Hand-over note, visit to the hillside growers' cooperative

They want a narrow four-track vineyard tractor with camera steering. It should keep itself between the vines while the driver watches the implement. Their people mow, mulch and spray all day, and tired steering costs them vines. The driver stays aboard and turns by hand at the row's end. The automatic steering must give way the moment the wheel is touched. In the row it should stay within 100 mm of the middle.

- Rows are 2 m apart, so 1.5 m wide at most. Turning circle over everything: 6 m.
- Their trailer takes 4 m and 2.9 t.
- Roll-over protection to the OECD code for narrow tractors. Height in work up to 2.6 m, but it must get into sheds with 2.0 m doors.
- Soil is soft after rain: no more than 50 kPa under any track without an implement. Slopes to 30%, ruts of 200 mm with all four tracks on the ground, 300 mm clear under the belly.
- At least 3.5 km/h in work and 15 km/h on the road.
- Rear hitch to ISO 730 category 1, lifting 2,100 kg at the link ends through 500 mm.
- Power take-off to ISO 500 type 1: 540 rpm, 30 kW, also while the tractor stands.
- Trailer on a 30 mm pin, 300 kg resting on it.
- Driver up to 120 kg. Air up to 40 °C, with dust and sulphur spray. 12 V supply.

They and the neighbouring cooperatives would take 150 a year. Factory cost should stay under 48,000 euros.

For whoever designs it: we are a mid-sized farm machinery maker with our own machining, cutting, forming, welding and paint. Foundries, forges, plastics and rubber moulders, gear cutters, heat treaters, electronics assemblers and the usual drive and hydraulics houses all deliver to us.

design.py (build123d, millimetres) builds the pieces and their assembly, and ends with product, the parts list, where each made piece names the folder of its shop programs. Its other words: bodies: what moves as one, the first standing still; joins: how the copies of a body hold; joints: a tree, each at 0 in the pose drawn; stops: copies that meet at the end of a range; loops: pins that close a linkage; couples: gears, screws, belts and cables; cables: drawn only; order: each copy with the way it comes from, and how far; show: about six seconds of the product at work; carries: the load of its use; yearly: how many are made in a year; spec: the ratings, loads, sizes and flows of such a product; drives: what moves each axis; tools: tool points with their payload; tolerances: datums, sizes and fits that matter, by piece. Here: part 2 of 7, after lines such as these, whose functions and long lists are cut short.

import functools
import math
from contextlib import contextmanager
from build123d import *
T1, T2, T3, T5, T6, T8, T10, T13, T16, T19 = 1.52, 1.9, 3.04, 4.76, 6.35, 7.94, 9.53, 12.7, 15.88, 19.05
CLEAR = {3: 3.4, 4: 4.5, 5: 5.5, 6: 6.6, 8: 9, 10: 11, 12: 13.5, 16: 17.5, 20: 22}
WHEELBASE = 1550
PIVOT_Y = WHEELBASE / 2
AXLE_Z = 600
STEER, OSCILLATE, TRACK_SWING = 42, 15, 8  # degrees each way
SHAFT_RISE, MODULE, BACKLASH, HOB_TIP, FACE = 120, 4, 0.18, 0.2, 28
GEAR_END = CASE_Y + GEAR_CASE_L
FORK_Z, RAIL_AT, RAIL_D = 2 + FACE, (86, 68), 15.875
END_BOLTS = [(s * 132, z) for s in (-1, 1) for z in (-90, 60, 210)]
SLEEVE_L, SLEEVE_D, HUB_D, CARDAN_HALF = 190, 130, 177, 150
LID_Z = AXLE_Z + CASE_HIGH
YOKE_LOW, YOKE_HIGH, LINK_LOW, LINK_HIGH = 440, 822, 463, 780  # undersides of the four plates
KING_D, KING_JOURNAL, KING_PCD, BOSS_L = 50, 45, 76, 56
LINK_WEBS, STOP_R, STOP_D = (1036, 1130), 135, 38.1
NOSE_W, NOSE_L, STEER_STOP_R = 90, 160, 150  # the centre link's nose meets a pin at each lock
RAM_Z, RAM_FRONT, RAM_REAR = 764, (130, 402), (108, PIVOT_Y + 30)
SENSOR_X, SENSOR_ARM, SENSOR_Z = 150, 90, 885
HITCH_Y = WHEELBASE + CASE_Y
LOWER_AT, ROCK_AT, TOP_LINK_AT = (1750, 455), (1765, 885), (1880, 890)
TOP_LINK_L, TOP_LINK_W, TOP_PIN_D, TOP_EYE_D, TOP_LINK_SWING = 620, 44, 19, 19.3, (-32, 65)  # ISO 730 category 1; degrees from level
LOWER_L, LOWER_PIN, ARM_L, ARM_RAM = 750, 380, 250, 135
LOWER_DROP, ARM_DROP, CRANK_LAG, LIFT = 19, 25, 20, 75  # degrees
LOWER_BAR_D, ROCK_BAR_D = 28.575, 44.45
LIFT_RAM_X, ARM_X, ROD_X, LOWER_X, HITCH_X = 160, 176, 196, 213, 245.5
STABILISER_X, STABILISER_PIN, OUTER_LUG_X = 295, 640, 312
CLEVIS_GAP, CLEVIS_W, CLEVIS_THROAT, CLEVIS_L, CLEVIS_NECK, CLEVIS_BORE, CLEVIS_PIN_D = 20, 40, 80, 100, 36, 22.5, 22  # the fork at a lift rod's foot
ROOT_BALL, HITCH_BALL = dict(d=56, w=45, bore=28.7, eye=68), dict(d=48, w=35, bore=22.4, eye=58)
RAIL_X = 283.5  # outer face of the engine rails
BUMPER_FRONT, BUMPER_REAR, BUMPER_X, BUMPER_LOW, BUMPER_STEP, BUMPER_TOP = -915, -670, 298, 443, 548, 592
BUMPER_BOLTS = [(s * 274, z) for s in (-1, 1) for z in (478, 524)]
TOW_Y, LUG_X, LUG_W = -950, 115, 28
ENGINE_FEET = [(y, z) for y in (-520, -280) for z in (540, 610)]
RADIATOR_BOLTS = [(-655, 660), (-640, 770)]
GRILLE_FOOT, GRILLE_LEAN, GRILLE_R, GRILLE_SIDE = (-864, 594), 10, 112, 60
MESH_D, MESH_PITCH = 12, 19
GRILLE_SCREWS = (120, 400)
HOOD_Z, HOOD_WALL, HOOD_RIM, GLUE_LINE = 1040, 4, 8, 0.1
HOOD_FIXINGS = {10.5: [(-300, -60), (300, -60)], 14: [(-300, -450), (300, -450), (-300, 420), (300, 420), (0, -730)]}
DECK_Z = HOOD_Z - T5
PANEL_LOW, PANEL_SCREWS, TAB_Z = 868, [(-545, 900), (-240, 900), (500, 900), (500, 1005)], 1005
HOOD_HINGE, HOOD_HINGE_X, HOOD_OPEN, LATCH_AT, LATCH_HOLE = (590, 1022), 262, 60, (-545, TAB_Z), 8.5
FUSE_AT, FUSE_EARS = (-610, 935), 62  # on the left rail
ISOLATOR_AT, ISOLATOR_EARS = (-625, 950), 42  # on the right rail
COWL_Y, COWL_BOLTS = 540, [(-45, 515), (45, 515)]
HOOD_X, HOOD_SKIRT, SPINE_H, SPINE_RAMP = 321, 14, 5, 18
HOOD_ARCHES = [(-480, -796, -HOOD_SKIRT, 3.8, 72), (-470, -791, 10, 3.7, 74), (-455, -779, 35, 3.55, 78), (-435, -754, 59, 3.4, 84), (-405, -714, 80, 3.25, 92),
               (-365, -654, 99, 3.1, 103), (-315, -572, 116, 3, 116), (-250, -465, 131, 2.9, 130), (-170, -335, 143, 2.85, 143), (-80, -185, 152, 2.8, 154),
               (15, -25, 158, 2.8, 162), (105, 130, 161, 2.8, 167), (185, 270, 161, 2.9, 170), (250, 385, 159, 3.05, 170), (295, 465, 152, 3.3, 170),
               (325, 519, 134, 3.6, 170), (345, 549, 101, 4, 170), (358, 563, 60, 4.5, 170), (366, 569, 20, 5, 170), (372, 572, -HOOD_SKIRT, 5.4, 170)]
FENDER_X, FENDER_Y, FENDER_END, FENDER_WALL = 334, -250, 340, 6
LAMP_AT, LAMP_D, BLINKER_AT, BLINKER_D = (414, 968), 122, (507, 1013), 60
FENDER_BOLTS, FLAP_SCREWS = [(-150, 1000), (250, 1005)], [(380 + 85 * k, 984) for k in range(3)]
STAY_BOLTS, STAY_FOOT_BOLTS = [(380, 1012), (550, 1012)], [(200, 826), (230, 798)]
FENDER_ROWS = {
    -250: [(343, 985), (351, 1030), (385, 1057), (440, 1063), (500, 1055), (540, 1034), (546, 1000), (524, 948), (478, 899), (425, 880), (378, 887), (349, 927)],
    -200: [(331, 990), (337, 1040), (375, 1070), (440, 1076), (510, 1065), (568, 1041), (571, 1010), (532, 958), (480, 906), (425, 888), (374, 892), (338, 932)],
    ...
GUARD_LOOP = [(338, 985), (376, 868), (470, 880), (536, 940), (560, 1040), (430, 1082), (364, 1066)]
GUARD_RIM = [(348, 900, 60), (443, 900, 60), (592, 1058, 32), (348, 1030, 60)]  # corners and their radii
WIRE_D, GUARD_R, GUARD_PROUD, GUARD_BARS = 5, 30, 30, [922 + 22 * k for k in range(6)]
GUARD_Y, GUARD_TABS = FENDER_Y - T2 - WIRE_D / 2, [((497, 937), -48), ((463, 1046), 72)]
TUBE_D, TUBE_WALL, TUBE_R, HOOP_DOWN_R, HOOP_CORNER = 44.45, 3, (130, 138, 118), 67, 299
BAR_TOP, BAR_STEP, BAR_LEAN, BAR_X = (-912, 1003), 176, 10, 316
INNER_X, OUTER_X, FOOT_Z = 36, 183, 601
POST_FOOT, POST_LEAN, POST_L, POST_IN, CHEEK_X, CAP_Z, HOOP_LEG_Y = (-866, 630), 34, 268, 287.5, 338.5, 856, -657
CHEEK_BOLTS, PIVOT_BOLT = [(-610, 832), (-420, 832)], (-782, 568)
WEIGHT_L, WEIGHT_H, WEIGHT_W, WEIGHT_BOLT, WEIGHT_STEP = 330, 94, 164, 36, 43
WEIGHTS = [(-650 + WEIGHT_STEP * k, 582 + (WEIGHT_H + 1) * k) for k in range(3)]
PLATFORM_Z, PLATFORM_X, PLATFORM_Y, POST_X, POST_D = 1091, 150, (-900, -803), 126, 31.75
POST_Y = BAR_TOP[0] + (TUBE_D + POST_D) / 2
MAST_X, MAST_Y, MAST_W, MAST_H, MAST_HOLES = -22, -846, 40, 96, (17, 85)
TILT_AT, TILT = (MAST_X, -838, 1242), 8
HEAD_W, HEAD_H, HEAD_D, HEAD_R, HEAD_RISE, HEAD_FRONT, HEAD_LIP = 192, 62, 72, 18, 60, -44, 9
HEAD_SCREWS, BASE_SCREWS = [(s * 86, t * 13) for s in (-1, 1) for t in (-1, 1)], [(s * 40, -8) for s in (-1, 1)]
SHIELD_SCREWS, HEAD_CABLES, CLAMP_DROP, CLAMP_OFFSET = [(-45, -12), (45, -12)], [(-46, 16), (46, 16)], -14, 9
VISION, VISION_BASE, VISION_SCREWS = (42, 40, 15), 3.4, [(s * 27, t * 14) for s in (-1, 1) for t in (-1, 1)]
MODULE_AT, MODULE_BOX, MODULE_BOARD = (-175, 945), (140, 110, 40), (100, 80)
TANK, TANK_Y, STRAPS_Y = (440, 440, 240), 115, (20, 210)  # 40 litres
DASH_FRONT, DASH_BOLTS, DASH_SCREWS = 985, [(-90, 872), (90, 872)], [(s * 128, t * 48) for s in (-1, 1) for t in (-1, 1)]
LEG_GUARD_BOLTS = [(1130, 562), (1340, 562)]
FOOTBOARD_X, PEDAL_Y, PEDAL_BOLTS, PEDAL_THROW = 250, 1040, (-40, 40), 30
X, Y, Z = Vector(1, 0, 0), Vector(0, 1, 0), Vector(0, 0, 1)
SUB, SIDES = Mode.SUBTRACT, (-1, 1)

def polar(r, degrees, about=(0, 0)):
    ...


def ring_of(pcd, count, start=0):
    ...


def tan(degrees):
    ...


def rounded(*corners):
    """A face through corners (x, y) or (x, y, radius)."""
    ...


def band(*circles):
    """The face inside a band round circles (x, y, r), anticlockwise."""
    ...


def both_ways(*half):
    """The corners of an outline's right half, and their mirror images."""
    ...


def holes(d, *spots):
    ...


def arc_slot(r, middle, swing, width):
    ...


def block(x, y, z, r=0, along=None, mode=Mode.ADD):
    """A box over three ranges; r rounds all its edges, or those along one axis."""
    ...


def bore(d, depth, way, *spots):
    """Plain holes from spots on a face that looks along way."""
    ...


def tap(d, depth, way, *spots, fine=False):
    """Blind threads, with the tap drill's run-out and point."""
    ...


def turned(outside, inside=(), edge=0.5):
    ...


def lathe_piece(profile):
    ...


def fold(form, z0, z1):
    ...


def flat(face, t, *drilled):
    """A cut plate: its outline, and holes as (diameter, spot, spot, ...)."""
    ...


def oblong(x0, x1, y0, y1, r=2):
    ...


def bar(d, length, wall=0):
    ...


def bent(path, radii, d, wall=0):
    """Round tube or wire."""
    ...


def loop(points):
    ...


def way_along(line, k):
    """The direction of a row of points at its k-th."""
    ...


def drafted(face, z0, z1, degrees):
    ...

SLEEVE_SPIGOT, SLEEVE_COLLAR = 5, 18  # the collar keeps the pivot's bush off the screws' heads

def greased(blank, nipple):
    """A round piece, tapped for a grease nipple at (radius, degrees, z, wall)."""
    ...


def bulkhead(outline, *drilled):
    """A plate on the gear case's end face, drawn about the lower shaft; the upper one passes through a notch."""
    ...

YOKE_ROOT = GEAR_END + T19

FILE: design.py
ANCHOR_Y, ANCHOR_Z, GUSSET_X = 495, 640, 97  # where the shift cable's sheath ends, on the right gusset's step
RIB_HOLES = [(505, 800), (545, 802)]  # for the hoses between the rams
YOKE_GUARD_BOLTS, LINK_GUARD_X, LINK_GUARD_BOLTS = [(445, 520), (445, 635), (520, 560)], 128, (506, 750)


def make_yoke_gusset():
    low = YOKE_LOW + T19
    return flat(rounded((YOKE_ROOT, low), (590, low), (590, low + 25), (ANCHOR_Y + 22, ANCHOR_Z), (ANCHOR_Y - 20, ANCHOR_Z), (YOKE_ROOT + 30, 705), (YOKE_ROOT, 705)), T13,
                (8, *YOKE_GUARD_BOLTS))


def make_cable_anchor():
    x, z = -RAIL_AT[0], AXLE_Z + RAIL_AT[1]
    with BuildPart() as anchor:
        with BuildSketch():
            add(rounded((-GUSSET_X - T13, ANCHOR_Z), (-GUSSET_X, ANCHOR_Z), (x + 17, z + 4, 8), (x + 8, z + 15, 6), (-GUSSET_X - T13, z + 15, 8)))
            holes(10, (x, z))
        extrude(amount=T10)
    return anchor.part


def make_yoke_rib():
    return flat(rounded((YOKE_ROOT, YOKE_HIGH), (YOKE_ROOT, 746), (YOKE_ROOT + 60, 746), (700, YOKE_HIGH - 10), (700, YOKE_HIGH)), T19, (19, *RIB_HOLES))


EYE_D, EYE_THREAD, EYE_W = 25.2, 20, 30  # for the 25 mm shoulder screws


def ram_lug(d, t):
    reach = RAM_FRONT[1] - YOKE_ROOT
    return flat(rounded((-32, -reach), (32, -reach), (26, 25, 20), (-26, 25, 20)), t, (d, (0, 0)))


def make_lower_ram_lug():
    return ram_lug(EYE_D, T13)


def make_upper_ram_lug():
    return ram_lug(EYE_THREAD, T19)


LINK_END = LINK_WEBS[1] + T19
RAM_EYES = [(s * RAM_REAR[0], RAM_REAR[1]) for s in SIDES]
BOSS_D, BRIDGE_L, BRIDGE_GAP = 82.55, 62, EYE_W + 1.5


def link_outline():
    return rounded(*both_ways((105, LINK_END), (105, LINK_WEBS[0] - 30, 60), (52, PIVOT_Y - 58, 50)))


def make_lower_link_plate():
    nose = oblong(-NOSE_W / 2, NOSE_W / 2, PIVOT_Y - NOSE_L, PIVOT_Y, 12)
    return flat(link_outline() + nose, T19, (BOSS_D - 0.15, (0, PIVOT_Y)))


def make_upper_link_plate():
    ears = band(*[(*eye, 27) for eye in RAM_EYES], *[(x, y + BRIDGE_L, 24) for x, y in RAM_EYES[::-1]])
    return flat(link_outline() + ears, T19, (BOSS_D - 0.15, (0, PIVOT_Y)), (EYE_THREAD, *RAM_EYES), (8, (0, PIVOT_Y + SENSOR_ARM)))


def make_ram_bridge():
    """One under each ram's eye, hung from the upper plate by a block; the take-off's cardan shaft passes between the two."""
    return flat(band((0, 0, 27), (0, BRIDGE_L, 24)), T13, (EYE_D, (0, 0)))


def make_ram_block():
    return flat(oblong(32, BRIDGE_L + 16, 0, BRIDGE_GAP, 0), T19)


def web_outline():
    return oblong(-100, 100, LINK_LOW + T19 - AXLE_Z, LINK_HIGH - AXLE_Z, 0)


def make_link_web():
    with BuildPart() as web:
        with BuildSketch():
            add(web_outline())
            add(band((-STOP_R, 0, 36), (0, 0, 108), (STOP_R, 0, 36), (0, 0, 108)))
            for z in LINK_GUARD_BOLTS:
                add(band((-LINK_GUARD_X, z - AXLE_Z, 14), (LINK_GUARD_X, z - AXLE_Z, 14)))
            holes(8, *[(s * LINK_GUARD_X, z - AXLE_Z) for s in SIDES for z in LINK_GUARD_BOLTS])
            holes(HUB_D + 0.1, (0, 0))
            holes(STOP_D + 0.3, (-STOP_R, 0), (STOP_R, 0))
            arc_slot(SHAFT_RISE, 90, OSCILLATE + 1, 43)  # for the take-off's cardan shaft
        extrude(amount=T19)
    return web.part


def make_link_gusset():
    return flat(oblong(LINK_WEBS[0] + T19, LINK_WEBS[1], AXLE_Z + 40, LINK_HIGH, 0), T13)


BARREL_L = SLEEVE_L - SLEEVE_COLLAR - 28.4
LINK_BARREL = ([(HUB_D, BARREL_L)], [(145, BARREL_L)], 1)
BARREL_NIPPLE = (HUB_D / 2, -35, 80, 16)
KING_BOSS = ([(BOSS_D - 0.55, BOSS_L)], [(KING_JOURNAL + 5, 40), (KING_JOURNAL + 2, BOSS_L)], 1)  # takes a 45 x 50 x 40 wrapped bush
KING_PIN = ([(100, 14), (KING_D - 0.25, 14 + T19 - 1), (KING_JOURNAL - 0.05, 14 + T19 + 44)], (), 1)  # flange, seat in the yoke, journal
STOP_PIN_L = WHEELBASE - GEAR_END - 2 - LINK_WEBS[0]


def make_link_barrel():
    return greased(turned(*LINK_BARREL), BARREL_NIPPLE)


def make_king_boss():
    return lathe_piece(KING_BOSS)


def make_king_pin():
    with BuildPart() as pin:
        add(turned(*KING_PIN))
        bore(CLEAR[10], 15, -Z, *[(x, y, 0) for x, y in ring_of(KING_PCD, 4, 45)])
    return pin.part


def make_thrust_washer():
    return flat(Face(Wire.make_circle(41)), T2, (KING_JOURNAL + 0.4, (0, 0)))


def make_stop_pin():
    return bar(STOP_D, STOP_PIN_L)


def make_steering_stop():
    return bar(STOP_D, LINK_LOW + T19 - YOKE_LOW)


# The cardan shafts turn in a drum about the king pin, between the link's lower plate and the rams. At each side a guard on the link slides inside one on the yoke
DRUM_Z, DRUM_CABLE = (LINK_LOW + T19 + 4, RAM_Z - 34), (570, AXLE_Z + RAIL_AT[1])
YOKE_DRUM_R, YOKE_DRUM_END, LINK_DRUM_R, LINK_DRUM = 172, 107, 154, (27, 55, 83, 110)  # degrees from the tractor's middle line


def handed(path, s):
    """A form of 3 mm sheet for the left side, or its mirror image."""
    return [(s * x, y) for x, y in path[::s]], T3, 4


def yoke_guard_form(s):
    x = GUSSET_X + T13
    start = math.degrees(math.asin(x / YOKE_DRUM_R))
    return handed([*[polar(YOKE_DRUM_R, start + (YOKE_DRUM_END - start) * k / 3 - 90, (0, PIVOT_Y)) for k in (3, 2, 1, 0)], (x, YOKE_GUARD_BOLTS[0][0] - 20)], s)


def yoke_guard(s):
    wall = s * (GUSSET_X + T13 + T3)
    with BuildPart() as guard:
        fold(yoke_guard_form(s), *DRUM_Z)
        bore(CLEAR[8], T3 + 1, X * s, *[(wall, *at) for at in YOKE_GUARD_BOLTS])
        if s < 0:
            bore(24, T3 + 1, -X, (wall, *DRUM_CABLE))  # for the shift cable's grommet
    return guard.part


def make_left_yoke_guard():
    return yoke_guard(1)


def make_right_yoke_guard():
    return yoke_guard(-1)


LINK_GUARD = [(LINK_GUARD_X + 12, LINK_WEBS[0]), (LINK_GUARD_X - 20, LINK_WEBS[0]), *[polar(LINK_DRUM_R, 90 - a, (0, PIVOT_Y)) for a in LINK_DRUM]]


def link_guard(s):
    """Behind the rams it rises to the link's upper plate."""
    root, knee = Vector(LINK_GUARD[1]), Vector(LINK_GUARD[2])
    step = knee + (root - knee).normalized() * 14
    with BuildPart() as guard:
        fold(handed(LINK_GUARD, s), *DRUM_Z)
        fold(handed([*LINK_GUARD[:2], (step.X, step.Y)], s), DRUM_Z[1], LINK_HIGH - 3)
        bore(CLEAR[8], T3 + 1, Y, *[(s * LINK_GUARD_X, LINK_WEBS[0], z) for z in LINK_GUARD_BOLTS])
    return guard.part


def make_left_link_guard():
    return link_guard(1)


def make_right_link_guard():
    return link_guard(-1)


FLOOR_Z = 520


def make_rear_bulkhead():
    floor = FLOOR_Z - AXLE_Z
    half = [(170, -150, 10), (325, floor - 30, 6), (325, floor), (176, floor), (176, 70, 20), (125, 300, 15)]
    with BuildPart() as plate:
        add(bulkhead(rounded(*both_ways(*half)), (12, *[(x, z - AXLE_Z) for x, z in DASH_BOLTS])))
        with BuildSketch():
            for middle in (0, 180):
                SlotArc(Edge.make_three_point_arc(*(polar(STOP_R, middle + s * OSCILLATE) for s in (-1, 0, 1))), STOP_D + 0.4)
        extrude(amount=T19, mode=SUB)
    return plate.part


FOOTBOARD = ([(-70, 60), (-70, 0), (70, 0), (70, 60)], T5, 7)
FOOTBOARD_L, FOOTBOARD_END = 400, WHEELBASE - GEAR_END + 170


def make_footboard():
    with BuildPart() as board:
        fold(FOOTBOARD, 0, FOOTBOARD_L)
        bore(16, 6, -Y, *[(x, 0, z) for x in (-36, 0, 36) for z in (40, 80, 120, 230)])
        bore(CLEAR[8], 6, -Y, *[(0, 0, FOOTBOARD_END - PEDAL_Y - y) for y in PEDAL_BOLTS])
        bore(CLEAR[8], 142, X, *[(70, z - FLOOR_Z, FOOTBOARD_END - y) for y, z in LEG_GUARD_BOLTS])
    return board.part


TOE_Y = FOOTBOARD_END - FOOTBOARD_L - 7
TOE_BOARD = ([(PEDAL_Y + 60, FLOOR_Z), (TOE_Y, FLOOR_Z), (TOE_Y, FLOOR_Z + 150)], T5, 7)


def make_toe_board():
    """It closes a footboard's front end, and the pedal's screws hold it."""
    half = FOOTBOARD[0][-1][0]
    with BuildPart() as board:
        fold(TOE_BOARD, -half, half)
        fillet(board.edges().filter_by(Axis.X).group_by(Axis.Y)[-1], 25)
        bore(CLEAR[8], T5 + 1, Y, *[(PEDAL_Y + y, FLOOR_Z, 0) for y in PEDAL_BOLTS])
    return board.part


# ---------------------------------------------------------------- rear lift

ARM_TIP, ARM_EYE = polar(ARM_L, -ARM_DROP, ROCK_AT), polar(ARM_RAM, -ARM_DROP - CRANK_LAG, ROCK_AT)
LOWER_EYE, LOWER_END = polar(LOWER_PIN, -LOWER_DROP, LOWER_AT), polar(LOWER_L, -LOWER_DROP, LOWER_AT)
HITCH_FACE, ROCK_TUBE_D, DRAWBAR_Z = HITCH_Y + T19, 53.975, 400
CRANK_EYE = polar(ARM_RAM, -CRANK_LAG)
LUGS_X = (LIFT_RAM_X - EYE_W / 2 - 1 - T16, LIFT_RAM_X + EYE_W / 2 + 1)  # a lug at each side of a ram's foot


TAKE_OFF_BOLTS, HITCH_GROMMETS = [(s * 66, t * 58) for s in SIDES for t in SIDES], [(s * 192, 700) for s in SIDES]


def make_hitch_plate():
    low, wing, side = DRAWBAR_Z - AXLE_Z, OUTER_LUG_X + T16 + 2, HITCH_X + 24
    outline = rounded(*both_ways((wing, low, 1), (wing, low + 110, 15), (side, low + 190, 40), (side, 935 - AXLE_Z, 15)))
    return flat(outline, T19, (CLEAR[16], *END_BOLTS), (91, (0, SHAFT_RISE)), (12, *[(x, SHAFT_RISE + y) for x, y in TAKE_OFF_BOLTS]),
                (24, *[(x, z - AXLE_Z) for x, z in HITCH_GROMMETS]))


TAKE_OFF_BOX = (180, 160, 150)
SHIELD = (both_ways((-TAKE_OFF_BOX[0] / 2, -60), (-TAKE_OFF_BOX[0] / 2, TAKE_OFF_BOX[1] / 2)), T3, T3)  # ISO 500-2 master shield
SHIELD_L, SHIELD_LAP, SHIELD_BOLTS = 150, 36, (-25, 25)


def make_take_off_shield():
    with BuildPart() as shield:
        fold(SHIELD, 0, SHIELD_L)
        bore(CLEAR[8], TAKE_OFF_BOX[0] + 8, X, *[(TAKE_OFF_BOX[0] / 2 + T3, y, SHIELD_LAP / 2) for y in SHIELD_BOLTS])
    return shield.part


def make_hitch_cheek():
    outline = rounded((HITCH_FACE, DRAWBAR_Z), (1795, DRAWBAR_Z, 35), (1795, 560, 60), (1770, 690, 80), (1815, 835, 60), (1815, 930, 42), (HITCH_FACE, 930))
    return flat(outline, T16, (LOWER_BAR_D + 0.25, LOWER_AT), (ROCK_BAR_D + 0.25, ROCK_AT), (22.4, *[(1745, 560 + 60 * k) for k in range(4)]))


def make_hitch_lug():
    return flat(rounded((HITCH_FACE, DRAWBAR_Z + T19), (1790, DRAWBAR_Z + T19), (1790, 490, 36), (HITCH_FACE, 490)), T16, (LOWER_BAR_D + 0.25, LOWER_AT))


def make_drawbar():
    return flat(rounded(*both_ways((HITCH_X, HITCH_FACE), (HITCH_X, 1711), (198, 1714, 6), (198, 1800, 10), (50, 1850, 30), (42, 1960, 38))), T19, (33, (0, 1920)))


TOP_CHEEK_T, TOP_STOP_D, TOP_SHANK_D = 25.4, 15.875, 24
TOP_STOPS = [polar((TOP_SHANK_D + TOP_STOP_D) / 2, a + 90 * s, polar(52, a, TOP_LINK_AT)) for s, a in zip(SIDES, TOP_LINK_SWING)]
TOP_CHEEK_X = TOP_LINK_W / 2 + 0.5


def make_top_link_cheek():
    """It passes between the take-off and the rock shaft."""
    outline = rounded((HITCH_FACE, 807), (1938, 807, 25), (1938, 880, 40), (1906, 972, 22), (1862, 972, 22), (1815, 854, 20), (HITCH_FACE, 854))
    return flat(outline, TOP_CHEEK_T, (TOP_EYE_D, TOP_LINK_AT), (16, *TOP_STOPS))


def make_top_link_stop():
    """The idle top link lies on the lower one, clear of the take-off's shield."""
    return bar(TOP_STOP_D, 2 * (TOP_CHEEK_X + TOP_CHEEK_T))


ROCK_TUBE = (ROCK_TUBE_D, 2 * HITCH_X - 1, 4.6)
ROCK_NIPPLE = (ROCK_TUBE_D / 2, 35, ROCK_TUBE[1] / 2, ROCK_TUBE[2])


def make_rock_tube():
    return greased(bar(*ROCK_TUBE), ROCK_NIPPLE)


ROCK_BAR_X, LOWER_BAR_X = HITCH_X + T16, OUTER_LUG_X + T16  # half lengths


def pivot_bar(d, half):
    with BuildPart() as piece:
        add(bar(d, 2 * half))
        tap(12, 26, -Z, (0, 0, 0))
        tap(12, 26, Z, (0, 0, 2 * half))
    return piece.part


def make_rock_bar():
    return pivot_bar(ROCK_BAR_D, ROCK_BAR_X)


def make_lower_bar():
    return pivot_bar(LOWER_BAR_D, LOWER_BAR_X)


def make_bar_cap():
    return flat(Face(Wire.make_circle(30)), T5, (CLEAR[12], (0, 0)))


LINK_SPACER_L = LOWER_X + (T19 - ROOT_BALL["w"]) / 2 - LUGS_X[1] - T16 - 0.2


def make_link_spacer():
    return bar(41.275, LINK_SPACER_L, 5.9)


def make_lift_arm():
    return flat(band((0, 0, 50), (*CRANK_EYE, 28), (ARM_L, 0, 28)), T19, (ROCK_TUBE_D + 0.3, (0, 0)), (EYE_D, CRANK_EYE), (EYE_THREAD, (ARM_L, 0)))


def make_ram_crank():
    return flat(band((0, 0, 50), (*CRANK_EYE, 28)), T19, (ROCK_TUBE_D + 0.3, (0, 0)), (EYE_THREAD, CRANK_EYE))


def make_lower_link():
    """A ball joint is welded into each end."""
    outline = band((0, 0, 48), (LOWER_PIN, 0, 52), (LOWER_L, 0, 43), (LOWER_PIN, 0, 52))
    return flat(outline, T19, (ROOT_BALL["eye"] + 0.3, (0, 0)), (HITCH_BALL["eye"] + 0.3, (LOWER_L, 0)), (CLEVIS_BORE, (LOWER_PIN, 0)), (EYE_THREAD, (STABILISER_PIN, 0)))


# ---------------------------------------------------------------- bumper, cradle, grille and hood

DRAFT = 1.2
BAND_X = RAIL_X + (BUMPER_REAR - PIVOT_BOLT[0] - 13) * tan(DRAFT)  # half width of the bumper's upper band


def bumper_band(half, front, r, low, high, edge):
    """One level of the bumper, drafted toward the front."""
    slope = (BUMPER_REAR - front) * tan(DRAFT)
    plan = rounded(*both_ways((half - slope, front, r), (half, BUMPER_REAR)))
    side = rounded((BUMPER_REAR, low), (BUMPER_REAR, high), (front, high - slope), (front - 5, high - slope), (front - 5, low + slope), (front, low + slope))
    level = Solid.extrude(Pos(0, 0, low - 1) * plan, Z * 200) & Solid.extrude(Plane.YZ.offset(-400) * side, X * 800)
    level = level.solid()
    return level.fillet(edge, [e for e in level.edges() if e.center().Y < BUMPER_REAR - 1 and e.bounding_box().size.Z < 20])


def tow_tongue(low, high):
    plan = rounded(*both_ways((28, TOW_Y - 40, 40), (78, TOW_Y + 16, 14), (80, BUMPER_FRONT + 20)))
    side = rounded((BUMPER_FRONT + 20, low), (BUMPER_FRONT + 20, high), (TOW_Y - 45, high - 2.5), (TOW_Y - 45, low + 2.5))
    tongue = (Solid.extrude(Pos(0, 0, low - 1) * plan, Z * 40) & Solid.extrude(Plane.YZ.offset(-100) * side, X * 200)).solid()
    return tongue.fillet(7, [e for e in tongue.edges() if e.center().Y < BUMPER_FRONT + 19 and e.bounding_box().size.Z < 10])


TONGUES = [(451, 474), (543, 566)]


def jaw_wall(s):
    """A rib at each side of the tow jaw, from tongue to tongue."""
    root = oblong(*sorted((s * 62, s * 77)), TONGUES[0][0] + 10, TONGUES[1][1] - 10, 0)
    wall = Plane.XZ.offset(-BUMPER_FRONT - 20) * drafted(root, 0, 40, 2)
    return wall.fillet(4, wall.edges().group_by(Axis.Y)[0].filter_by(Axis.Z))


def bumper_outside():
    return bumper_band(BUMPER_X, BUMPER_FRONT, 125, BUMPER_LOW, BUMPER_STEP, 12) + [
        bumper_band(BAND_X, BUMPER_FRONT + 14, 95, BUMPER_LOW + 20, BUMPER_TOP, 6), *(tow_tongue(*t) for t in TONGUES), *map(jaw_wall, SIDES)]


def bumper_room():  # the battery's well, open below
    return Solid.extrude(Pos(0, 0, 400) * rounded(*both_ways((251, -868, 70), (256, BUMPER_REAR + 40))), Z * 240)


def make_bumper():
    with BuildPart() as bumper:
        add(bumper_outside())
        add(bumper_room(), mode=SUB)
        bore(25, 125, Z, (0, TOW_Y, TONGUES[1][1] + 2))
        tap(16, 24, Y, *[(x, BUMPER_REAR, z) for x, z in BUMPER_BOLTS])
        tap(12, 22, -Y, *[(s * LUG_X, BUMPER_FRONT, z) for s in SIDES for _, z in LUG_SEATS])
        for s in SIDES:
            tap(12, 18, X * s, (s * RAIL_X, *PIVOT_BOLT))
    return bumper.part


LUG_SEATS = [(-964, 524), (-935, 475)]  # where each bolt's head bears (y, z)

LUG = [(BUMPER_FRONT, 455), (BUMPER_FRONT, FOOT_Z), (-950, FOOT_Z), (LUG_SEATS[0][0], FOOT_Z - 14), (LUG_SEATS[0][0], 505, 4), (LUG_SEATS[1][0], 505, 8), (LUG_SEATS[1][0], 455, 4)]


def make_bumper_lug():
    with BuildPart() as lug:
        with BuildSketch():
            add(rounded(*LUG))
        extrude(amount=LUG_W)
        bore(CLEAR[12], 50, X, *[(BUMPER_FRONT, z, LUG_W / 2) for _, z in LUG_SEATS])
    return lug.part


CROSS_Y, SHELF_Z, BATTERY_AT, BATTERY = BUMPER_REAR + T13, 410, (0, BUMPER_REAR - 88), (278, 175, 175)
CROSS_GROMMETS = [(s * 205, 555) for s in SIDES]  # for the battery's cables
CLAMP_X, SHELF_BOLTS = BATTERY[0] / 2 + 17, [(s * 161, y) for s in SIDES for y in (-835, -700)]


def make_cross_plate():
    outline = rounded(*both_ways((186, SHELF_Z + 2, 4), (224, 450, 10), (BUMPER_X - 4, 450, 4), (BUMPER_X - 4, BUMPER_TOP - 2, 4)))
    return flat(outline, T13, (CLEAR[16], *BUMPER_BOLTS), (24, *CROSS_GROMMETS))


def make_battery_shelf():
    return flat(oblong(-180, 180, -862, BUMPER_REAR - 1, 8), T10, (80, (-70, BATTERY_AT[1]), (70, BATTERY_AT[1])), (CLEAR[8], *SHELF_BOLTS))


def make_battery_rim():
    x, y = BATTERY[0] / 2 + 0.5, BATTERY_AT[1] - BATTERY[1] / 2 - 0.5
    outline = rounded((-180, BUMPER_REAR), (-180, -862, 8), (180, -862, 8), (180, BUMPER_REAR), (x, BUMPER_REAR), (x, y, 3), (-x, y, 3), (-x, BUMPER_REAR))
    return flat(outline, T13, (8, *[(s * CLAMP_X, BATTERY_AT[1]) for s in SIDES], *SHELF_BOLTS))


def make_battery_clamp():
    return flat(oblong(-22, 16, -30, 30, 4), T5, (CLEAR[8], (0, 0)))


GRILLE_PLACE = Pos(0, *GRILLE_FOOT) * Rot(-GRILLE_LEAN, 0, 0)
GRILLE_X, GRILLE_BEND = RAIL_X + T1, GRILLE_R + T1
GRILLE = ([(-GRILLE_X, GRILLE_BEND + GRILLE_SIDE), (-GRILLE_X, 0), (GRILLE_X, 0), (GRILLE_X, GRILLE_BEND + GRILLE_SIDE)], T1, GRILLE_R)
GRILLE_FIXINGS = [tuple((GRILLE_PLACE * Pos(0, GRILLE_BEND + GRILLE_SIDE / 2, z)).position)[1:] for z in GRILLE_SCREWS]
CONDUITS, CONDUIT_Z, CONDUIT_HOLE = (92, 128), 412, 20


def grille_y(depth, z):
    """y of the line that lies depth behind the grille's face, at height z."""
    return GRILLE_FOOT[0] + depth / math.cos(math.radians(GRILLE_LEAN)) + (z - GRILLE_FOOT[1]) * tan(GRILLE_LEAN)


FUSE_SCREWS = [(FUSE_AT[0] + s * FUSE_EARS, FUSE_AT[1]) for s in SIDES]
ISOLATOR_SCREWS = [(ISOLATOR_AT[0], ISOLATOR_AT[1] + s * ISOLATOR_EARS) for s in SIDES]


def make_side_rail():
    front, rear = GRILLE_BEND + 4, -200
    with BuildPart() as rail:
        with BuildSketch():
            add(rounded((CROSS_Y, 548), (-600, 548, 20), (-560, 495, 20), (rear, 495, 30), (rear, DECK_Z, 5), (grille_y(front, DECK_Z), DECK_Z),
                        (grille_y(front, 598), 598), (CROSS_Y, 598)))
            add([oblong(-560, -250, 660, 790, 30), oblong(-500, -280, 880, 1000, 30)], mode=SUB)
            holes(CLEAR[16], *ENGINE_FEET)
            holes(CLEAR[8], *RADIATOR_BOLTS)
            holes(LATCH_HOLE, LATCH_AT)
            holes(12, *CHEEK_BOLTS)
            holes(6, *GRILLE_FIXINGS, *PANEL_SCREWS[:2], *FUSE_SCREWS, *ISOLATOR_SCREWS)
        extrude(amount=T13)
    return rail.part


def grille_blank():
    with BuildPart() as blank:
        fold(GRILLE, -10, 500)
        add(GRILLE_PLACE.inverse() * Solid.make_box(800, 800, DECK_Z - GRILLE_FOOT[1], Plane((-400, -1000, GRILLE_FOOT[1]))), mode=Mode.INTERSECT)
        bore(CONDUIT_HOLE, 3, -Y, *[(x, 0, CONDUIT_Z) for x in CONDUITS])
        for s in SIDES:
            bore(CLEAR[6], 3, X * s, *[(s * GRILLE_X, GRILLE_BEND + GRILLE_SIDE / 2, z) for z in GRILLE_SCREWS])
    return blank.part


def grille_mesh():
    """The perforations: distance from the middle along the sheet, height, point on the face and the way that it looks."""
    straight, r, row = GRILLE_X - GRILLE_BEND, GRILLE_R + T1 / 2, MESH_PITCH * math.sqrt(3) / 2
    reach, mesh = int((straight + r * math.pi / 2) / MESH_PITCH) * 2, []
    for j in range(1, int(480 / row)):
        for i in range(-reach + j % 2, reach + 1, 2):
            along, z = i * MESH_PITCH / 2, j * row
            turn = max(abs(along) - straight, 0) / r
            way = Vector(math.copysign(math.sin(turn), along), -math.cos(turn))
            at = Vector(max(-straight, min(straight, along)), GRILLE_BEND, z) + way * GRILLE_BEND
            height = (GRILLE_PLACE * Pos(at)).position.Z
            if (GRILLE_FOOT[1] + MESH_D < height < DECK_Z - MESH_D
                    and all(math.dist((along, z), (x, CONDUIT_Z)) > CONDUIT_HOLE / 2 + MESH_D for x in CONDUITS) and not (abs(along) < 50 and z > 425)):
                mesh.append((along, z, at, way))
    return mesh


def make_grille():
    with BuildPart() as grille:
        add(grille_blank())
        add([Solid.make_cylinder(MESH_D / 2, 3, Plane(at + way * 0.5, z_dir=-way)) for _, _, at, way in grille_mesh()], mode=SUB, clean=False)
    return grille.part


def make_hood_badge():
    """The chin in the middle of the hood's nose, on the grille's face."""
    with BuildPart() as chin:
        with BuildSketch():
            add(rounded(*both_ways((38, -30, 60), (78, -4, 2), (78, 0))))
        extrude(amount=14)
        fillet([e for e in chin.edges().group_by(Axis.Z)[-1] if e.center().Y < -4], 1.5)
        with BuildSketch(Plane.XY.offset(14)):
            add(rounded(*both_ways((32, -22, 40), (52, -8, 1))))
        extrude(amount=-2, mode=SUB)
    return chin.part


def arch_point(arch, x=None, rise=None):
    """A point of one arch, by its x or by how far it has risen toward the crown."""
    feet, y, z, n, _ = arch
    x = HOOD_X * (1 - rise ** n) ** (1 / n) if x is None else x
    rise = (1 - (x / HOOD_X) ** n) ** (1 / n) if rise is None else rise
    return Vector(x, feet + (y - feet) * rise, (z + HOOD_SKIRT) * rise - HOOD_SKIRT)


def arch_points(arch):
    """From the crown to the left foot: three on the spine, then the flank."""
    spine, flank = arch[4], HOOD_X - arch[4] - SPINE_RAMP
    shoulder = [arch_point(arch, x) for x in (0, spine / 2, spine, *(HOOD_X - flank * f for f in (1, 0.8, 0.6, 0.42, 0.27, 0.15)))]
    risen = (1 - (shoulder[-1].X / HOOD_X) ** arch[3]) ** (1 / arch[3])
    return shoulder + [arch_point(arch, rise=risen * f) for f in (0.8, 0.57, 0.3, 0)]


@functools.cache
def hood_body(wall=0):
    grid, arches = [arch_points(arch) for arch in HOOD_ARCHES], []
    for j, row in enumerate(grid):
        left = []
        for i, p in enumerate(row):
            out = (way_along(row, i) if i else X).cross(way_along([r[i] for r in grid], j)) if i < len(row) - 1 else X
            out = Vector(out.X * bool(i), out.Y, out.Z * (0 < j < len(grid) - 1)).normalized()
            left.append(p + out * (SPINE_H * (i < 3) - wall))
        right = [Vector(-p.X, p.Y, p.Z) for p in left]
        curves = [Edge.make_spline(points, parameters=list(range(len(points)))) for points in (left[:2:-1], left[2::-1] + right[1:3], right[3:])]
        blends = [Edge.make_bezier(a @ 1, a @ 1 + (a % 1) * SPINE_RAMP / 4, b @ 0 - (b % 0) * SPINE_RAMP / 4, b @ 0) for a, b in zip(curves, curves[1:])]
        arches.append(Wire([curves[0], blends[0], curves[1], blends[1], curves[2], Edge.make_line(right[-1], left[-1])]))
    return Solid.make_loft(arches)


def make_hood():
    with BuildPart() as hood:
        add(hood_body())
        block((-400, 400), (-900, 700), (-40, HOOD_RIM), mode=SUB)
        add(hood_body(HOOD_WALL), mode=SUB)
    return hood.part


HOOD_SCREWS = [at for spots in HOOD_FIXINGS.values() for at in spots]


def hood_outline():
    return rounded(*both_ways((130, -798, 400), (244, -772, 110), (306, -695, 130), (HOOD_X, -570, 600), (HOOD_X, 470, 200), (300, 551, 60), (205, 576, 200)))


def make_hood_frame():
    return flat(hood_outline() - oblong(-250, 250, -700, 480, 70), T5, *[(d, *spots) for d, spots in HOOD_FIXINGS.items()])


def make_hood_flange():
    """Of the shell's own plastic, and solvent-bonded to its rim, where it shows as a bead."""
    return flat(hood_outline() - oblong(-280, 280, -710, 520, 90), HOOD_RIM, (7, *HOOD_SCREWS))


def make_hood_washer():
    return flat(Face(Wire.make_circle(12)), T5, (8.4, (0, 0)))


def hood_lug(d):
    return flat(rounded((-16, -18, 10), (16, -18, 10), (16, DECK_Z - TAB_Z), (-16, DECK_Z - TAB_Z)), T13, (d, (0, 0)))


def make_hood_tab():
    return hood_lug(LATCH_HOLE)


def make_strut_lug():
    return hood_lug(6)


def make_hinge_bracket():
    wall = COWL_Y - HOOD_HINGE[0]
    return flat(rounded((wall, 11), (wall, -95), (wall + 12, -95), (12, -8, 10), (12, 11, 11)), T6, (8.3, (0, 0)))


def make_hinge_leaf():
    """Its tail meets the cowl when the hood is open."""
    top, front = DECK_Z - HOOD_HINGE[1], COWL_Y + 3 - HOOD_HINGE[0]
    tail = polar(math.hypot(front + 5, 68), math.degrees(math.atan2(-68, front + 5)) + HOOD_OPEN)
    with BuildPart() as leaf:
        with BuildSketch():
            add(rounded((front, top), (front, 0, 4), (0, -top), (0, top)))
            add(band((0, 0, top), (*tail, 8)))
            holes(8.3, (0, 0))
        extrude(amount=T6)
    return leaf.part


FENDER_CABLE = (-100, 1005)


def make_side_panel():
    front = GRILLE_BEND + GRILLE_SIDE + 2
    with BuildPart() as panel:
        with BuildSketch():
            add(rounded((grille_y(front, PANEL_LOW), PANEL_LOW, 3), (COWL_Y, PANEL_LOW, 20), (COWL_Y, DECK_Z - 0.5), (grille_y(front, DECK_Z), DECK_Z - 0.5)))
            with Locations(*[(-475 + 28 * k, 945 + 2 * k) for k in range(7)], *[(-20 + 28 * k, 925) for k in range(14)]):
                SlotOverall(84, 12, rotation=62, mode=SUB)
            holes(CLEAR[6], *PANEL_SCREWS)
            holes(LATCH_HOLE, LATCH_AT)
            holes(CLEAR[8], *FENDER_BOLTS)
            holes(14, FENDER_CABLE)
        extrude(amount=T3)
    return panel.part


COWL = ([(RAIL_X, COWL_Y - 100), (RAIL_X, COWL_Y), (-RAIL_X, COWL_Y), (-RAIL_X, COWL_Y - 100)], T3, T3)
COWL_Z, COWL_HOLE = YOKE_HIGH + T19, (0, 975)
COWL_FOOT = ([(COWL_Y - T3 - 40, COWL_Z), (COWL_Y - T3, COWL_Z), (COWL_Y - T3, COWL_Z + 36)], T5, T5)
MODULE_SCREWS = [(-55, 0), (55, 0)]


def make_cowl():
    with BuildPart() as cowl:
        fold(COWL, COWL_Z, DECK_Z)
        bore(90, 4, Y, (COWL_HOLE[0], COWL_Y, COWL_HOLE[1]))
        bore(CLEAR[6], 4, Y, *[(MODULE_AT[0] + x, COWL_Y, MODULE_AT[1] + z) for x, z in MODULE_SCREWS])
        for s in SIDES:
            bore(CLEAR[6], 4, X * s, *[(s * RAIL_X, *at) for at in PANEL_SCREWS[2:]])
    return cowl.part


def make_cowl_foot():
    with BuildPart() as foot:
        fold(COWL_FOOT, -65, 65)
        bore(CLEAR[8], 6, -Y, *[(y, COWL_Z, x) for x, y in COWL_BOLTS])
    return foot.part


TRAY_Z, PAD_T, TANK_WALL, STRAP_BED = LID_Z + T8, 14, 5, 6
TANK_Z, STRAP_H = TRAY_Z + PAD_T, PAD_T + TANK[2] - STRAP_BED
STRAP = (both_ways((-TANK[0] / 2 - 36, 0), (-TANK[0] / 2 - 0.1, 0), (-TANK[0] / 2 - 0.1, STRAP_H)), T1, 2)
FILLER_AT, FILLER_D, FILLER_HOLE, PICKUP_AT = (120, 0), 60, 50, (-30, 0)
NECK_H, NECK_THREAD = 24, 14  # both necks have an S60x6 thread
NECK_TOP = TANK[2] / 2 + NECK_H


def tank_body(wall=0):
    half = drafted(oblong(wall - TANK[0] / 2, TANK[0] / 2 - wall, wall - TANK[1] / 2, TANK[1] / 2 - wall, 50 - wall), 0, TANK[2] / 2 - wall, 2)
    half = half.fillet(30 - wall, half.edges().group_by(Axis.Z)[-1])
    floor, bed = TANK[2] / 2 - STRAP_BED - wall, 15.1 + 0.41 * wall
    beds = [Solid.extrude(Plane.YZ.offset(-TANK[0]) * Pos(y - TANK_Y, floor) * rounded(*both_ways((bed, 0, wall), (bed + 20, 20))), X * 2 * TANK[0]) for y in STRAPS_Y]
    return half - beds + half.mirror(Plane.XY)


def make_fuel_tank():
    with BuildPart() as tank:
        add(tank_body())
        add(tank_body(TANK_WALL), mode=SUB)
        bore(FILLER_HOLE, 8, Z, *[(*at, TANK[2] / 2) for at in (FILLER_AT, PICKUP_AT)])
    return tank.part


def make_tank_strap():
    with BuildPart() as strap:
        fold(STRAP, -15, 15)
        bore(CLEAR[8], 3, -Y, *[(s * (TANK[0] / 2 + 22), 0, 0) for s in SIDES])
    return strap.part


def make_tank_pad():  # 20 thick until the straps squeeze it
    return flat(oblong(-20, 20, -170, 170, 0), PAD_T)


# ---------------------------------------------------------------- fenders and lamp guards

LAMP_SCREWS = [polar(LAMP_D / 2 + 1, a, LAMP_AT) for a in (90, 210, 330)]
BLINKER_SCREWS = [polar(BLINKER_D / 2 - 3, a, BLINKER_AT) for a in (130, 310)]


@functools.cache
def fender_body(wall=0):
    body = Solid.make_loft([loop([Vector(x, y, z) for x, z in points]) for y, points in FENDER_ROWS.items()])
    if wall:
        skin = body.faces().filter_by(GeomType.BSPLINE)[0]
        sunk = lambda p, out: p - Vector(out.X, 0, out.Z) * (wall / (1 - out.Y ** 2))
        body = Solid.make_loft([loop([sunk(skin.position_at(i / 48, j / 10), skin.normal_at(i / 48, j / 10)) for i in range(48)]) for j in range(11)])
    return (body & Solid.make_box(400, FENDER_END - FENDER_Y - 2 * wall, 400, Plane((FENDER_X + wall, FENDER_Y + wall, 800)))).solid()


FENDER_OPENINGS = [(LAMP_D - 12, LAMP_AT), (BLINKER_D - 16, BLINKER_AT)]
FENDER_HOLES = [(2.3, -Y, [(x, FENDER_Y, z) for x, z in LAMP_SCREWS + BLINKER_SCREWS + [at for at, _ in GUARD_TABS]]), (11, Y, [(x, FENDER_END, z) for x, z in STAY_BOLTS]),
                (11, -X, [(FENDER_X, *at) for at in FENDER_BOLTS]), (14, -X, [(FENDER_X, *FENDER_CABLE)])]


@functools.cache
def make_left_fender():
    with BuildPart() as fender:
        add(fender_body())
        add(fender_body(FENDER_WALL), mode=SUB)
        for d, way, spots in FENDER_HOLES + [(d, -Y, [(x, FENDER_Y, z)]) for d, (x, z) in FENDER_OPENINGS]:
            bore(d, FENDER_WALL + 1, way, *spots)
    return fender.part


RIVET_FLANGE = 1.5


def make_fender_spacer():
    return bar(19.05, FENDER_X - RIVET_FLANGE - RAIL_X - T3, 4.5)


def make_right_fender():
    return mirror(make_left_fender(), Plane.YZ)


STAY_Y = FENDER_END + RIVET_FLANGE


def make_fender_stay():
    outline = rounded((186, 784, 6), (300, 784, 40), (420, 955, 60), (568, 970, 8), (568, 1026, 10), (352, 1026, 10), (300, 850, 20), (186, LID_Z - 1, 4))
    return flat(outline, T6, (CLEAR[8], *STAY_BOLTS, *STAY_FOOT_BOLTS), (6, *FLAP_SCREWS))


def make_stay_lug():
    return flat(rounded((184, 782, 8), (246, 782, 8), (246, LID_Z), (184, LID_Z)), T13, (8, *STAY_FOOT_BOLTS))


FLAP, FLAP_T = [(345, 800, 15), (628, 800, 15), (634, 1002, 30), (345, 1002, 8)], 5


def make_mud_flap():
    return flat(rounded(*FLAP), FLAP_T, (CLEAR[6], *FLAP_SCREWS))


def guard_path(corners=GUARD_LOOP):
    """A loop's corners, from the middle of its second side round to the same place."""
    (x0, z0), (x1, z1) = corners[1:3]
    seam = lambda f: (x0 + (x1 - x0) * f, z0 + (z1 - z0) * f, 0)
    return [seam(0.502), *[(x, z, 0) for x, z in corners[2:] + corners[:2]], seam(0.498)]


def make_guard_loop():
    return bent(guard_path(), [GUARD_R] * len(GUARD_LOOP), WIRE_D)


def guard_rim_path():
    return guard_path([c[:2] for c in GUARD_RIM]), [c[2] for c in GUARD_RIM[2:] + GUARD_RIM[:2]]


def make_guard_rim():
    """The smaller loop round lamp and indicator, in front of the bars."""
    return bent(*guard_rim_path(), WIRE_D)


@functools.cache
def guard_span(k):
    """Where bar k meets the loop's centre line."""
    cut = rounded(*[(x, z, GUARD_R) for x, z in GUARD_LOOP]).intersect(Edge.make_line((0, GUARD_BARS[k]), (700, GUARD_BARS[k])))
    box = Compound(cut if isinstance(cut, list) else [cut]).bounding_box()
    return round(box.min.X, 1), round(box.max.X, 1)


def guard_bar_path(k):
    x0, x1 = guard_span(k)
    return [(0, 0, 0), (0, -GUARD_PROUD, 0), (x1 - x0, -GUARD_PROUD, 0), (x1 - x0, 0, 0)]


GUARD_BAR_R = 18


def make_guard_bar(k):
    return bent(guard_bar_path(k), [GUARD_BAR_R] * 2, WIRE_D)


def make_guard_tab():
    return flat(oblong(-6, 27, -6, 6, 3), T2, (CLEAR[3], (0, 0)))


# ---------------------------------------------------------------- bull bar and weights

LEVELS = [(BAR_TOP[0] - k * BAR_STEP * tan(BAR_LEAN), BAR_TOP[1] - k * BAR_STEP) for k in range(3)]  # tube centres (y, z), from the top
HOOP_PATH = both_ways((-BAR_X, HOOP_LEG_Y, CAP_Z + T6), (-BAR_X, HOOP_LEG_Y, BAR_TOP[1]), (-HOOP_CORNER, *BAR_TOP))
HOOP_RADII = [HOOP_DOWN_R, TUBE_R[0], TUBE_R[0], HOOP_DOWN_R]
POST_W = 60


def post_y(z):
    return POST_FOOT[0] + (z - POST_FOOT[1]) * tan(POST_LEAN)


def half_bar_path(level):
    y, z = LEVELS[level]
    return [(INNER_X + T8, 0, 0), (BAR_X, 0, 0), (BAR_X, round(max(post_y(z) + 18 - y, TUBE_R[level] + 70)), 0)]


def make_guard_hoop():
    return bent(HOOP_PATH, HOOP_RADII, TUBE_D, TUBE_WALL)


def make_middle_bar():
    return bent(half_bar_path(1), [TUBE_R[1]], TUBE_D, TUBE_WALL)


def make_low_bar():
    return bent(half_bar_path(2), [TUBE_R[2]], TUBE_D, TUBE_WALL)


def make_inner_upright():
    line = lambda z, back: (BAR_TOP[0] - (BAR_TOP[1] - z) * tan(BAR_LEAN) + back, z)
    low = FOOT_Z + T10
    with BuildPart() as upright:
        with BuildSketch():
            add(rounded(line(low, -4), line(low, 64), (*line(BAR_TOP[1] - 14, 58), 14), line(BAR_TOP[1] - 6, 20), line(BAR_TOP[1] - 6, -6)))
            for y, z in LEVELS[1:]:
                add(band((y, z, 30), (*line(z + 40, 10), 12), (*line(z - 28, 10), 12)))
            holes(TUBE_D + 0.4, BAR_TOP)
            holes(12, line(883, 37), line(741, 25), line(690, 32))
        extrude(amount=T8)
    return upright.part


def make_outer_upright():
    top = (BAR_STEP * tan(BAR_LEAN), BAR_STEP)
    with BuildPart() as upright:
        with BuildSketch():
            add(rounded((-3, 4), (38, 4, 8), (top[0] + 36, top[1] - 4, 8), (top[0] - 3, top[1] - 4)))
            holes(TUBE_D + 0.4, (0, 0))
            holes(TUBE_D + 0.6, top)
            holes(7, (32, 52), (44, 118))
        extrude(amount=T5)
    return upright.part


def make_foot_web():
    low = FOOT_Z + T10 - LEVELS[2][1]
    return flat(rounded((4, low), (44, low), (40, -6, 6), (4, -6)), T5, (TUBE_D + 0.4, (0, 0)))


def make_guard_foot():
    return flat(rounded((INNER_X, -984, 6), (OUTER_X + 8, -972, 6), (OUTER_X + 8, -905, 6), (INNER_X, -905, 6)), T10)


def make_lug_cheek():
    return flat(rounded((-966, FOOT_Z), (-966, 522, 14), (BUMPER_FRONT - 4, 512, 6), (BUMPER_FRONT - 4, FOOT_Z)), T8)


def make_guard_web():
    return flat(oblong(-INNER_X, INNER_X, -22, 22, 0), T6)


def make_post_face():
    lean = math.radians(POST_LEAN)
    with BuildPart() as face:
        with BuildSketch():
            add(oblong(-POST_W / 2, POST_W / 2, -16, POST_L, 3))
            with Locations(*[(0, (z - POST_FOOT[1]) / math.cos(lean) - T6 / 2 * math.tan(lean)) for _, z in LEVELS[1:]]):
                SlotOverall(59, TUBE_D + 0.1, rotation=90, mode=SUB)
        extrude(amount=T6)
    return face.part


def make_post_side():
    return flat(rounded((post_y(617), 617), (post_y(617) + 44, 617), (post_y(CAP_Z) + 40, CAP_Z), (post_y(CAP_Z), CAP_Z)), T5)


def make_post_cap():
    return flat(oblong(POST_IN, CHEEK_X + T13, post_y(CAP_Z) - 6, HOOP_LEG_Y + 27, 4), T6)


def make_weight_plate():
    outline = rounded((post_y(617), 617), (-800, 530, 20), (-750, 512, 20), (-445, 512, 15), (-380, CAP_Z, 20), (post_y(CAP_Z), CAP_Z))
    return flat(outline, T13, (CLEAR[12], *CHEEK_BOLTS, PIVOT_BOLT), (12, *[(y + s * WEIGHT_BOLT, z) for y, z in WEIGHTS for s in SIDES]))


def make_guard_spacer():
    return bar(25.4, CHEEK_X - RAIL_X, 5.5)


WEIGHT_SEAT, WEIGHT_NOTCH = 55, 14


def weight_outside(side):
    """One block, on its back: x runs to the rear, y is its height. Its ends lean, so that the three are flush."""
    half, slope, way = WEIGHT_L / 2, WEIGHT_W * tan(2), Vector(side * WEIGHT_STEP, WEIGHT_H + 1)
    plan = rounded((-half, 0), (half, 0), (half - slope, WEIGHT_W, 22), (35, WEIGHT_W, 220), (slope - half, 86, 60))
    end = rounded(*both_ways((WEIGHT_H / 2, 0), (WEIGHT_H / 2 - slope, WEIGHT_W + 1)))
    weight = (Solid.extrude(Pos(-way) * (Plane.XZ * plan), way * 2) & Solid.extrude(Plane.YZ.offset(-250) * end, X * 500)).solid()
    weight = weight.fillet(10, [e for e in weight.edges() if e.center().Z > 1 and abs(e.center().Y) > 20])
    grip = drafted(band((-WEIGHT_BOLT - 4, 0, 22), (WEIGHT_BOLT + 4, 0, 22)), WEIGHT_W + 1, WEIGHT_SEAT, 2)
    return weight - grip.fillet(3, grip.edges().group_by(Axis.Z)[0])


def weight_notch(side):
    return Solid.extrude(Plane.XZ.offset(-side * (WEIGHT_H / 2 - WEIGHT_NOTCH)) * rounded((-70, -30), (70, -30), (66, 68, 22), (-66, 68, 22)), Y * side * 40)


def weight_pocket(side):  # in its back
    pocket = drafted(oblong(*sorted((side * 80, side * 146)), -26, 26, 14), -10, 112 if side > 0 else 48, 2)
    return pocket.fillet(8, pocket.edges().group_by(Axis.Z)[-1])


def side_weight(side):
    with BuildPart() as weight:
        add(weight_outside(side))
        add([cut(s) for cut in (weight_notch, weight_pocket) for s in SIDES], mode=SUB)
        bore(CLEAR[12], WEIGHT_SEAT + 1, -Z, *[(s * WEIGHT_BOLT, 0, 0) for s in SIDES])
        bore(CLEAR[16], WEIGHT_H, Y, (0, WEIGHT_H / 2, 34))
    return weight.part


def make_left_weight():
    return side_weight(1)


def make_right_weight():
    return side_weight(-1)


# ---------------------------------------------------------------- camera kit

DECK_TOP = PLATFORM_Z + T8
MAST_BOLTS, CABLE_DROPS = [(MAST_X, MAST_Y - 24), (MAST_X, MAST_Y + 24)], [(56, -828), (92, -828)]


def make_platform():
    return flat(oblong(-PLATFORM_X, PLATFORM_X, *PLATFORM_Y, 24), T8, (CLEAR[10], (-POST_X, POST_Y), (POST_X, POST_Y)), (8, *MAST_BOLTS), (18, *CABLE_DROPS))


PLATFORM_POST_L = PLATFORM_Z - BAR_TOP[1] + 18


def make_platform_post():
    with BuildPart() as post:
        add(bar(POST_D, PLATFORM_POST_L))
        tap(10, 20, Z, (0, 0, PLATFORM_POST_L))
    return post.part


def make_mast_foot():
    return flat(oblong(-24, 24, -38, 36, 4), T8, (CLEAR[8], *[(0, y - MAST_Y) for _, y in MAST_BOLTS]))


MAST_Z = DECK_TOP + T8


def make_mast():
    return flat(oblong(-MAST_W / 2, MAST_W / 2, 0, MAST_H, 0), T10, (6, *[(0, z) for z in MAST_HOLES]))


def make_mast_gusset():
    """The two keep the tilt bracket upright between them."""
    return flat(rounded((T10, 0), (T10, 64), (-T6, 64), (-T6, 44), (-32, 4), (-32, 0)), T3)


BRACKET_TOP = 1214
BASE_Z, TILT_DOWN = HEAD_RISE - HEAD_H / 2 - T6, 30


def make_tilt_bracket():
    return flat(oblong(0.25 - MAST_W / 2, MAST_W / 2 - 0.25, BRACKET_TOP - 62, BRACKET_TOP, 2), T6, (CLEAR[6], (0, MAST_Z + MAST_HOLES[1])))


def make_tilt_tongue():
    """Its two top faces stop the head, level and fully down."""
    r, back, top, low = BASE_Z - 0.05, MAST_Y - TILT_AT[1], BRACKET_TOP - TILT_AT[2], MAST_Z + MAST_H + 0.5 - TILT_AT[2]
    knee = (-r * tan(TILT_DOWN / 2), r)
    toe = polar(16, 180 + TILT_DOWN, knee)
    return flat(rounded((back - T6, top), (back, top), (back, low), (20, low, 8), (20, 15), (8, r), (*knee, r - 1), toe, (toe[0], -4, 10)), T19, (10.5, (0, 0)))


def make_tilt_cheek():
    with BuildPart() as cheek:
        with BuildSketch():
            add(rounded((-21, BASE_Z), (-21, -21, 20.5), (21, -21, 20.5), (21, BASE_Z)))
            holes(10.5, (0, 0))
        extrude(amount=T8)
    return cheek.part


HEAD_BACK = HEAD_FRONT + HEAD_D
BASE_W, BASE_SECTION = 120, dict(type="rect", w=69.85, h=T6)
BASE_Y = HEAD_BACK - 0.5 - BASE_SECTION["w"] / 2


def make_camera_base():
    """Its ends flare into the housing."""
    with BuildPart() as base:
        with BuildSketch(Plane.XZ.offset(-BASE_Y)):
            add(rounded(*both_ways(((BASE_W - T6) / 2, 0), ((BASE_W + T6) / 2, T6))))
        extrude(amount=BASE_SECTION["w"] / 2, both=True)
        bore(CLEAR[5], T6 + 1, Z, *[(x, y, T6) for x, y in BASE_SCREWS])
        bore(9, T6 + 1, Z, *[(x, y, T6) for x, y in HEAD_CABLES])
    return base.part


HEAD_POCKETS = [(HEAD_W - 6, HEAD_H - 6, HEAD_R - 3, HEAD_LIP + T3), (164, HEAD_H - 10, 10, HEAD_D - 5)]  # width, height, corner, depth
FACE_Z, CAMERA_BACK = (HEAD_D - pocket[3] for pocket in HEAD_POCKETS)


def make_camera_housing():
    with BuildPart() as housing:
        with BuildSketch():
            RectangleRounded(HEAD_W, HEAD_H, HEAD_R)
        extrude(amount=HEAD_D)
        for w, h, r, depth in HEAD_POCKETS:
            with BuildSketch(Plane.XY.offset(HEAD_D)):
                RectangleRounded(w, h, r)
            extrude(amount=-depth, mode=SUB)
        tap(3, 8, Z, *[(x, y, FACE_Z) for x, y in HEAD_SCREWS])
        bore(4, 6, -Z, *[(x, y, 0) for x, y in SHIELD_SCREWS])
        bore(3, 6, -Z, *[(x, y, 0) for x, y in VISION_SCREWS])
        bore(5, 6, -Y, *[(x, -HEAD_H / 2, HEAD_BACK - y) for x, y in BASE_SCREWS])
        bore(9, 6, -Y, *[(x, -HEAD_H / 2, HEAD_BACK - y) for x, y in HEAD_CABLES])
    return housing.part
